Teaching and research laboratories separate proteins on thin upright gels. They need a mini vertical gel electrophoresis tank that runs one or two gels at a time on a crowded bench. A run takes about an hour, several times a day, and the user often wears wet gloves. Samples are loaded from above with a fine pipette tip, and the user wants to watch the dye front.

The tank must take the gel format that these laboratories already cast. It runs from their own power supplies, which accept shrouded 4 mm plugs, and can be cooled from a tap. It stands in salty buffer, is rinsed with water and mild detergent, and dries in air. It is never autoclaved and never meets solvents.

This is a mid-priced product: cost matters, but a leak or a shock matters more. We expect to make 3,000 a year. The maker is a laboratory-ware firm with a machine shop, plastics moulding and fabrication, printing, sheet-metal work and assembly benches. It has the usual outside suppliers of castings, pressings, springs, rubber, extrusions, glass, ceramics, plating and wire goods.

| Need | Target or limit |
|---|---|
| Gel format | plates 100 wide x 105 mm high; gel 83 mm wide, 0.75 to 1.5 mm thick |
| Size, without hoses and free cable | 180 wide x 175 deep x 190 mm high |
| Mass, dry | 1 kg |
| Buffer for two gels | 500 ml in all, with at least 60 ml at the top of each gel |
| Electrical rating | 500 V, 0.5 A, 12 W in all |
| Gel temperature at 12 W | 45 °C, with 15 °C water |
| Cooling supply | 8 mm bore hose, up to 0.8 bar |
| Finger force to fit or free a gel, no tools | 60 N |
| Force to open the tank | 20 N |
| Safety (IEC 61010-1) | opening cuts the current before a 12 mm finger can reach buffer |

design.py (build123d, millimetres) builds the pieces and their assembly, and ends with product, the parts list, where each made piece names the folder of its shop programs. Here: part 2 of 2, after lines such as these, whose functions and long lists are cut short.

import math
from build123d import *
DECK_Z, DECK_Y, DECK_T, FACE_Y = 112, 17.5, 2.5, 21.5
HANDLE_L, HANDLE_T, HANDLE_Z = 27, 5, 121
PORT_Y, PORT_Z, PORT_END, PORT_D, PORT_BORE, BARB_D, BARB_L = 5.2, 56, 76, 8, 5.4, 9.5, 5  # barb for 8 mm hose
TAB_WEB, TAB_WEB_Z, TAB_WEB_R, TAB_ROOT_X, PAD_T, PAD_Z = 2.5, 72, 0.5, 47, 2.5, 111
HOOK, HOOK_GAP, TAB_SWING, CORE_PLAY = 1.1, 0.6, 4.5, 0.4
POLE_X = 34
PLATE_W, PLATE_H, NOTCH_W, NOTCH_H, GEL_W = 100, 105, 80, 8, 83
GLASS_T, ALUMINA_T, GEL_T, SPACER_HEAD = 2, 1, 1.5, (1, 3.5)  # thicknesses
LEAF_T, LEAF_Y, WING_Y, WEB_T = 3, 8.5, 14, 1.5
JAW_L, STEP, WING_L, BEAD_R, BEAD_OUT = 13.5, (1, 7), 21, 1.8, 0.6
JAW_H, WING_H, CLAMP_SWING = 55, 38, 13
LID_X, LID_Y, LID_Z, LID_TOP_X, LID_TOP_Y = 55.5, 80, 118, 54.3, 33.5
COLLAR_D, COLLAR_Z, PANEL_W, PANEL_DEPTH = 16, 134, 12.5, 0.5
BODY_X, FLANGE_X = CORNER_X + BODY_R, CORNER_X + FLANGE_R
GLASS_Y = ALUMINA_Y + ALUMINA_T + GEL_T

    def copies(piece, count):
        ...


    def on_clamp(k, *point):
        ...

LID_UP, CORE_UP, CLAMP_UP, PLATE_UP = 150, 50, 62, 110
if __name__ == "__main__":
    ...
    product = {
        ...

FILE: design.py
        "spec": {
            "size": [165, None, None], "volts": 500, "watts": 12, "bar": 0.8, "range_c": [4, 45], "meets": ["water"],
            "mates": [["Banana plug-1", "4 mm plug"], ["Socket-1", "4 mm socket"]],
            "wetted": ["Lower chamber-1", *copies("Core half", 2), "Gasket-1", "Glass plate-1", "Notched plate-1", "Spacer-1", "Cathode wire-1", "Anode wire-1", "Sleeve-1", "Rivet-1"],
            "flows": [{"of": "water", "bar": 0.8, "in": [PORT_END - 1, -PORT_Y, PORT_Z], "out": [1 - PORT_END, PORT_Y, PORT_Z], "bore": 4}],
            "loads": [{"in": "Core half-1", "bar": 0.8}],
            # the forces of hose, comb and gel ("suction", "adhesive") are estimates, not sums
            "acts": [
                {"act": "lift the lid", "joint": "lid lift", "from": 0, "to": LID_UP, "grip": "Lid-1", "at": [POLE_X, -COLLAR_D / 2, (LID_Z + COLLAR_Z) / 2], "hold": "Core half-1", "by": copies("Lantern spring", 2),
                 "curve": [[0, 11], [1, 10], [4.5, 10], [6, 1], [LID_UP, 1]], "source": "worked"},
                {"act": "hose on barb", "mate": "8 mm hose", "grip": "Core half-1", "at": [PORT_END - BARB_L + 1, -PORT_Y, PORT_Z], "hold": "Lower chamber-1", "by": ["stretch of the hose"],
                 "curve": [[0, 0], [4, 30], [14, 35]], "source": "worked"},
                {"act": "snap the core in", "joint": "core lift", "from": CORE_UP, "to": 0, "grip": "Core half-1", "at": [0, -HANDLE_T / 2, HANDLE_Z - 4], "hold": "Lower chamber-1", "by": [["tab 1", "Lower chamber-1"], ["tab 2", "Lower chamber-1"]],
                 "curve": [[CORE_UP, -1.1], [7.5, -1.1], [4.5, 2.2], [4, 0.3], [HOOK_GAP, 0.3], [0, -1.1]], "source": "worked"},
                {"act": "stand a sandwich on the ledges", "joint": "sandwich 1 out", "from": PLATE_UP, "to": 0, "grip": "Glass plate-1", "at": [0, -GLASS_Y - GLASS_T, DECK_Z - 3], "hold": "Lower chamber-1", "by": [],
                 "curve": [[PLATE_UP, -1], [0, -1]], "source": "worked"},
                {"act": "spring clamp", "joint": "pinch 1", "from": 0, "to": CLAMP_SWING, "grip": "pinch 1", "at": on_clamp(1, WING_L - 2, -WING_Y - LEAF_T / 2, 0), "hold": "Core half-1", "by": ["Spring-1"],
                 "curve": [[0, 14], [6, 35], [CLAMP_SWING, 46]], "source": "worked"},
                {"act": "slide the clamp to its stop", "joint": "clamp 1 off", "from": CLAMP_UP, "to": 0, "grip": "Clamp-1", "at": on_clamp(1, WING_L - 2, WING_Y + LEAF_T / 2, 0), "hold": "Glass plate-1", "by": [],
                 "curve": [[CLAMP_UP, -0.1], [0, -0.1]], "source": "worked"},
                {"act": "draw the comb", "mate": "gel comb 1.5", "grip": "Glass plate-1", "at": [0, -GLASS_Y, DECK_Z], "hold": "Lower chamber-1", "by": ["suction"],
                 "curve": [[0, 4], [3, 2], [15, 0.1]], "source": "worked"},
                {"act": "close the lid", "joint": "lid lift", "from": LID_UP, "to": 0, "grip": "Lid-1", "at": [0, -LID_TOP_Y / 2, LID_Z], "hold": "Lower chamber-1", "by": copies("Lantern spring", 2),
                 "curve": [[LID_UP, -1], [6, -1], [4.5, 12], [4, 8.5], [0, 8.5]], "source": "worked"},
                {"act": "press a release tab", "joint": "tab 1", "from": 0, "to": TAB_SWING, "grip": "tab 1", "at": [-FLANGE_X, 0, PAD_Z - 4], "hold": "Lower chamber-1", "by": ["tab 1"],
                 "curve": [[0, 0], [TAB_SWING, 3]], "source": "worked"},
                {"act": "lift", "joint": "core lift", "from": 0, "to": CORE_UP, "grip": "Core half-1", "at": [0, -HANDLE_T / 2, HANDLE_Z - 4], "hold": "Lower chamber-1", "by": [],
                 "curve": [[0, 3.5], [CORE_UP, 3.5]], "source": "worked"},
                {"act": "slide out a spacer", "joint": "spacer 1 out", "from": 0, "to": PLATE_UP, "grip": "Spacer-1", "at": [PLATE_W / 2 + SPACER_HEAD[0], GEL_T / 2 - GLASS_Y, DECK_Z], "hold": "Glass plate-1", "by": ["adhesive"],
                 "curve": [[0, 3], [5, 1], [PLATE_UP, 0.1]], "source": "worked"},
                {"act": "pry off the glass", "joint": "glass 1 off", "from": 0, "to": 20, "grip": "Glass plate-1", "at": [0, -GLASS_Y, DECK_Z - 3], "hold": "Notched plate-1", "by": ["suction"],
                 "curve": [[0, 6], [2, 2], [20, 0.5]], "source": "worked"},
            ],
        },
        "show": [
            {"move": {"lid lift": LID_UP}, "seconds": 1},
            {"move": {"pinch 1": CLAMP_SWING, "pinch 2": CLAMP_SWING}, "seconds": 0.4},
            {"move": {"sandwich 1 out": 60}, "seconds": 0.8},
            {"move": {"sandwich 1 out": 0}, "seconds": 0.8},
            {"move": {"pinch 1": 0, "pinch 2": 0, "tab 1": TAB_SWING, "tab 2": TAB_SWING}, "seconds": 0.4},
            {"move": {"core lift": 45}, "seconds": 0.7},
            {"move": {"core lift": 0}, "seconds": 0.7},
            {"move": {"tab 1": 0, "tab 2": 0}, "seconds": 0.2},
            {"move": {"lid lift": 0}, "seconds": 1.2},
        ],
    }
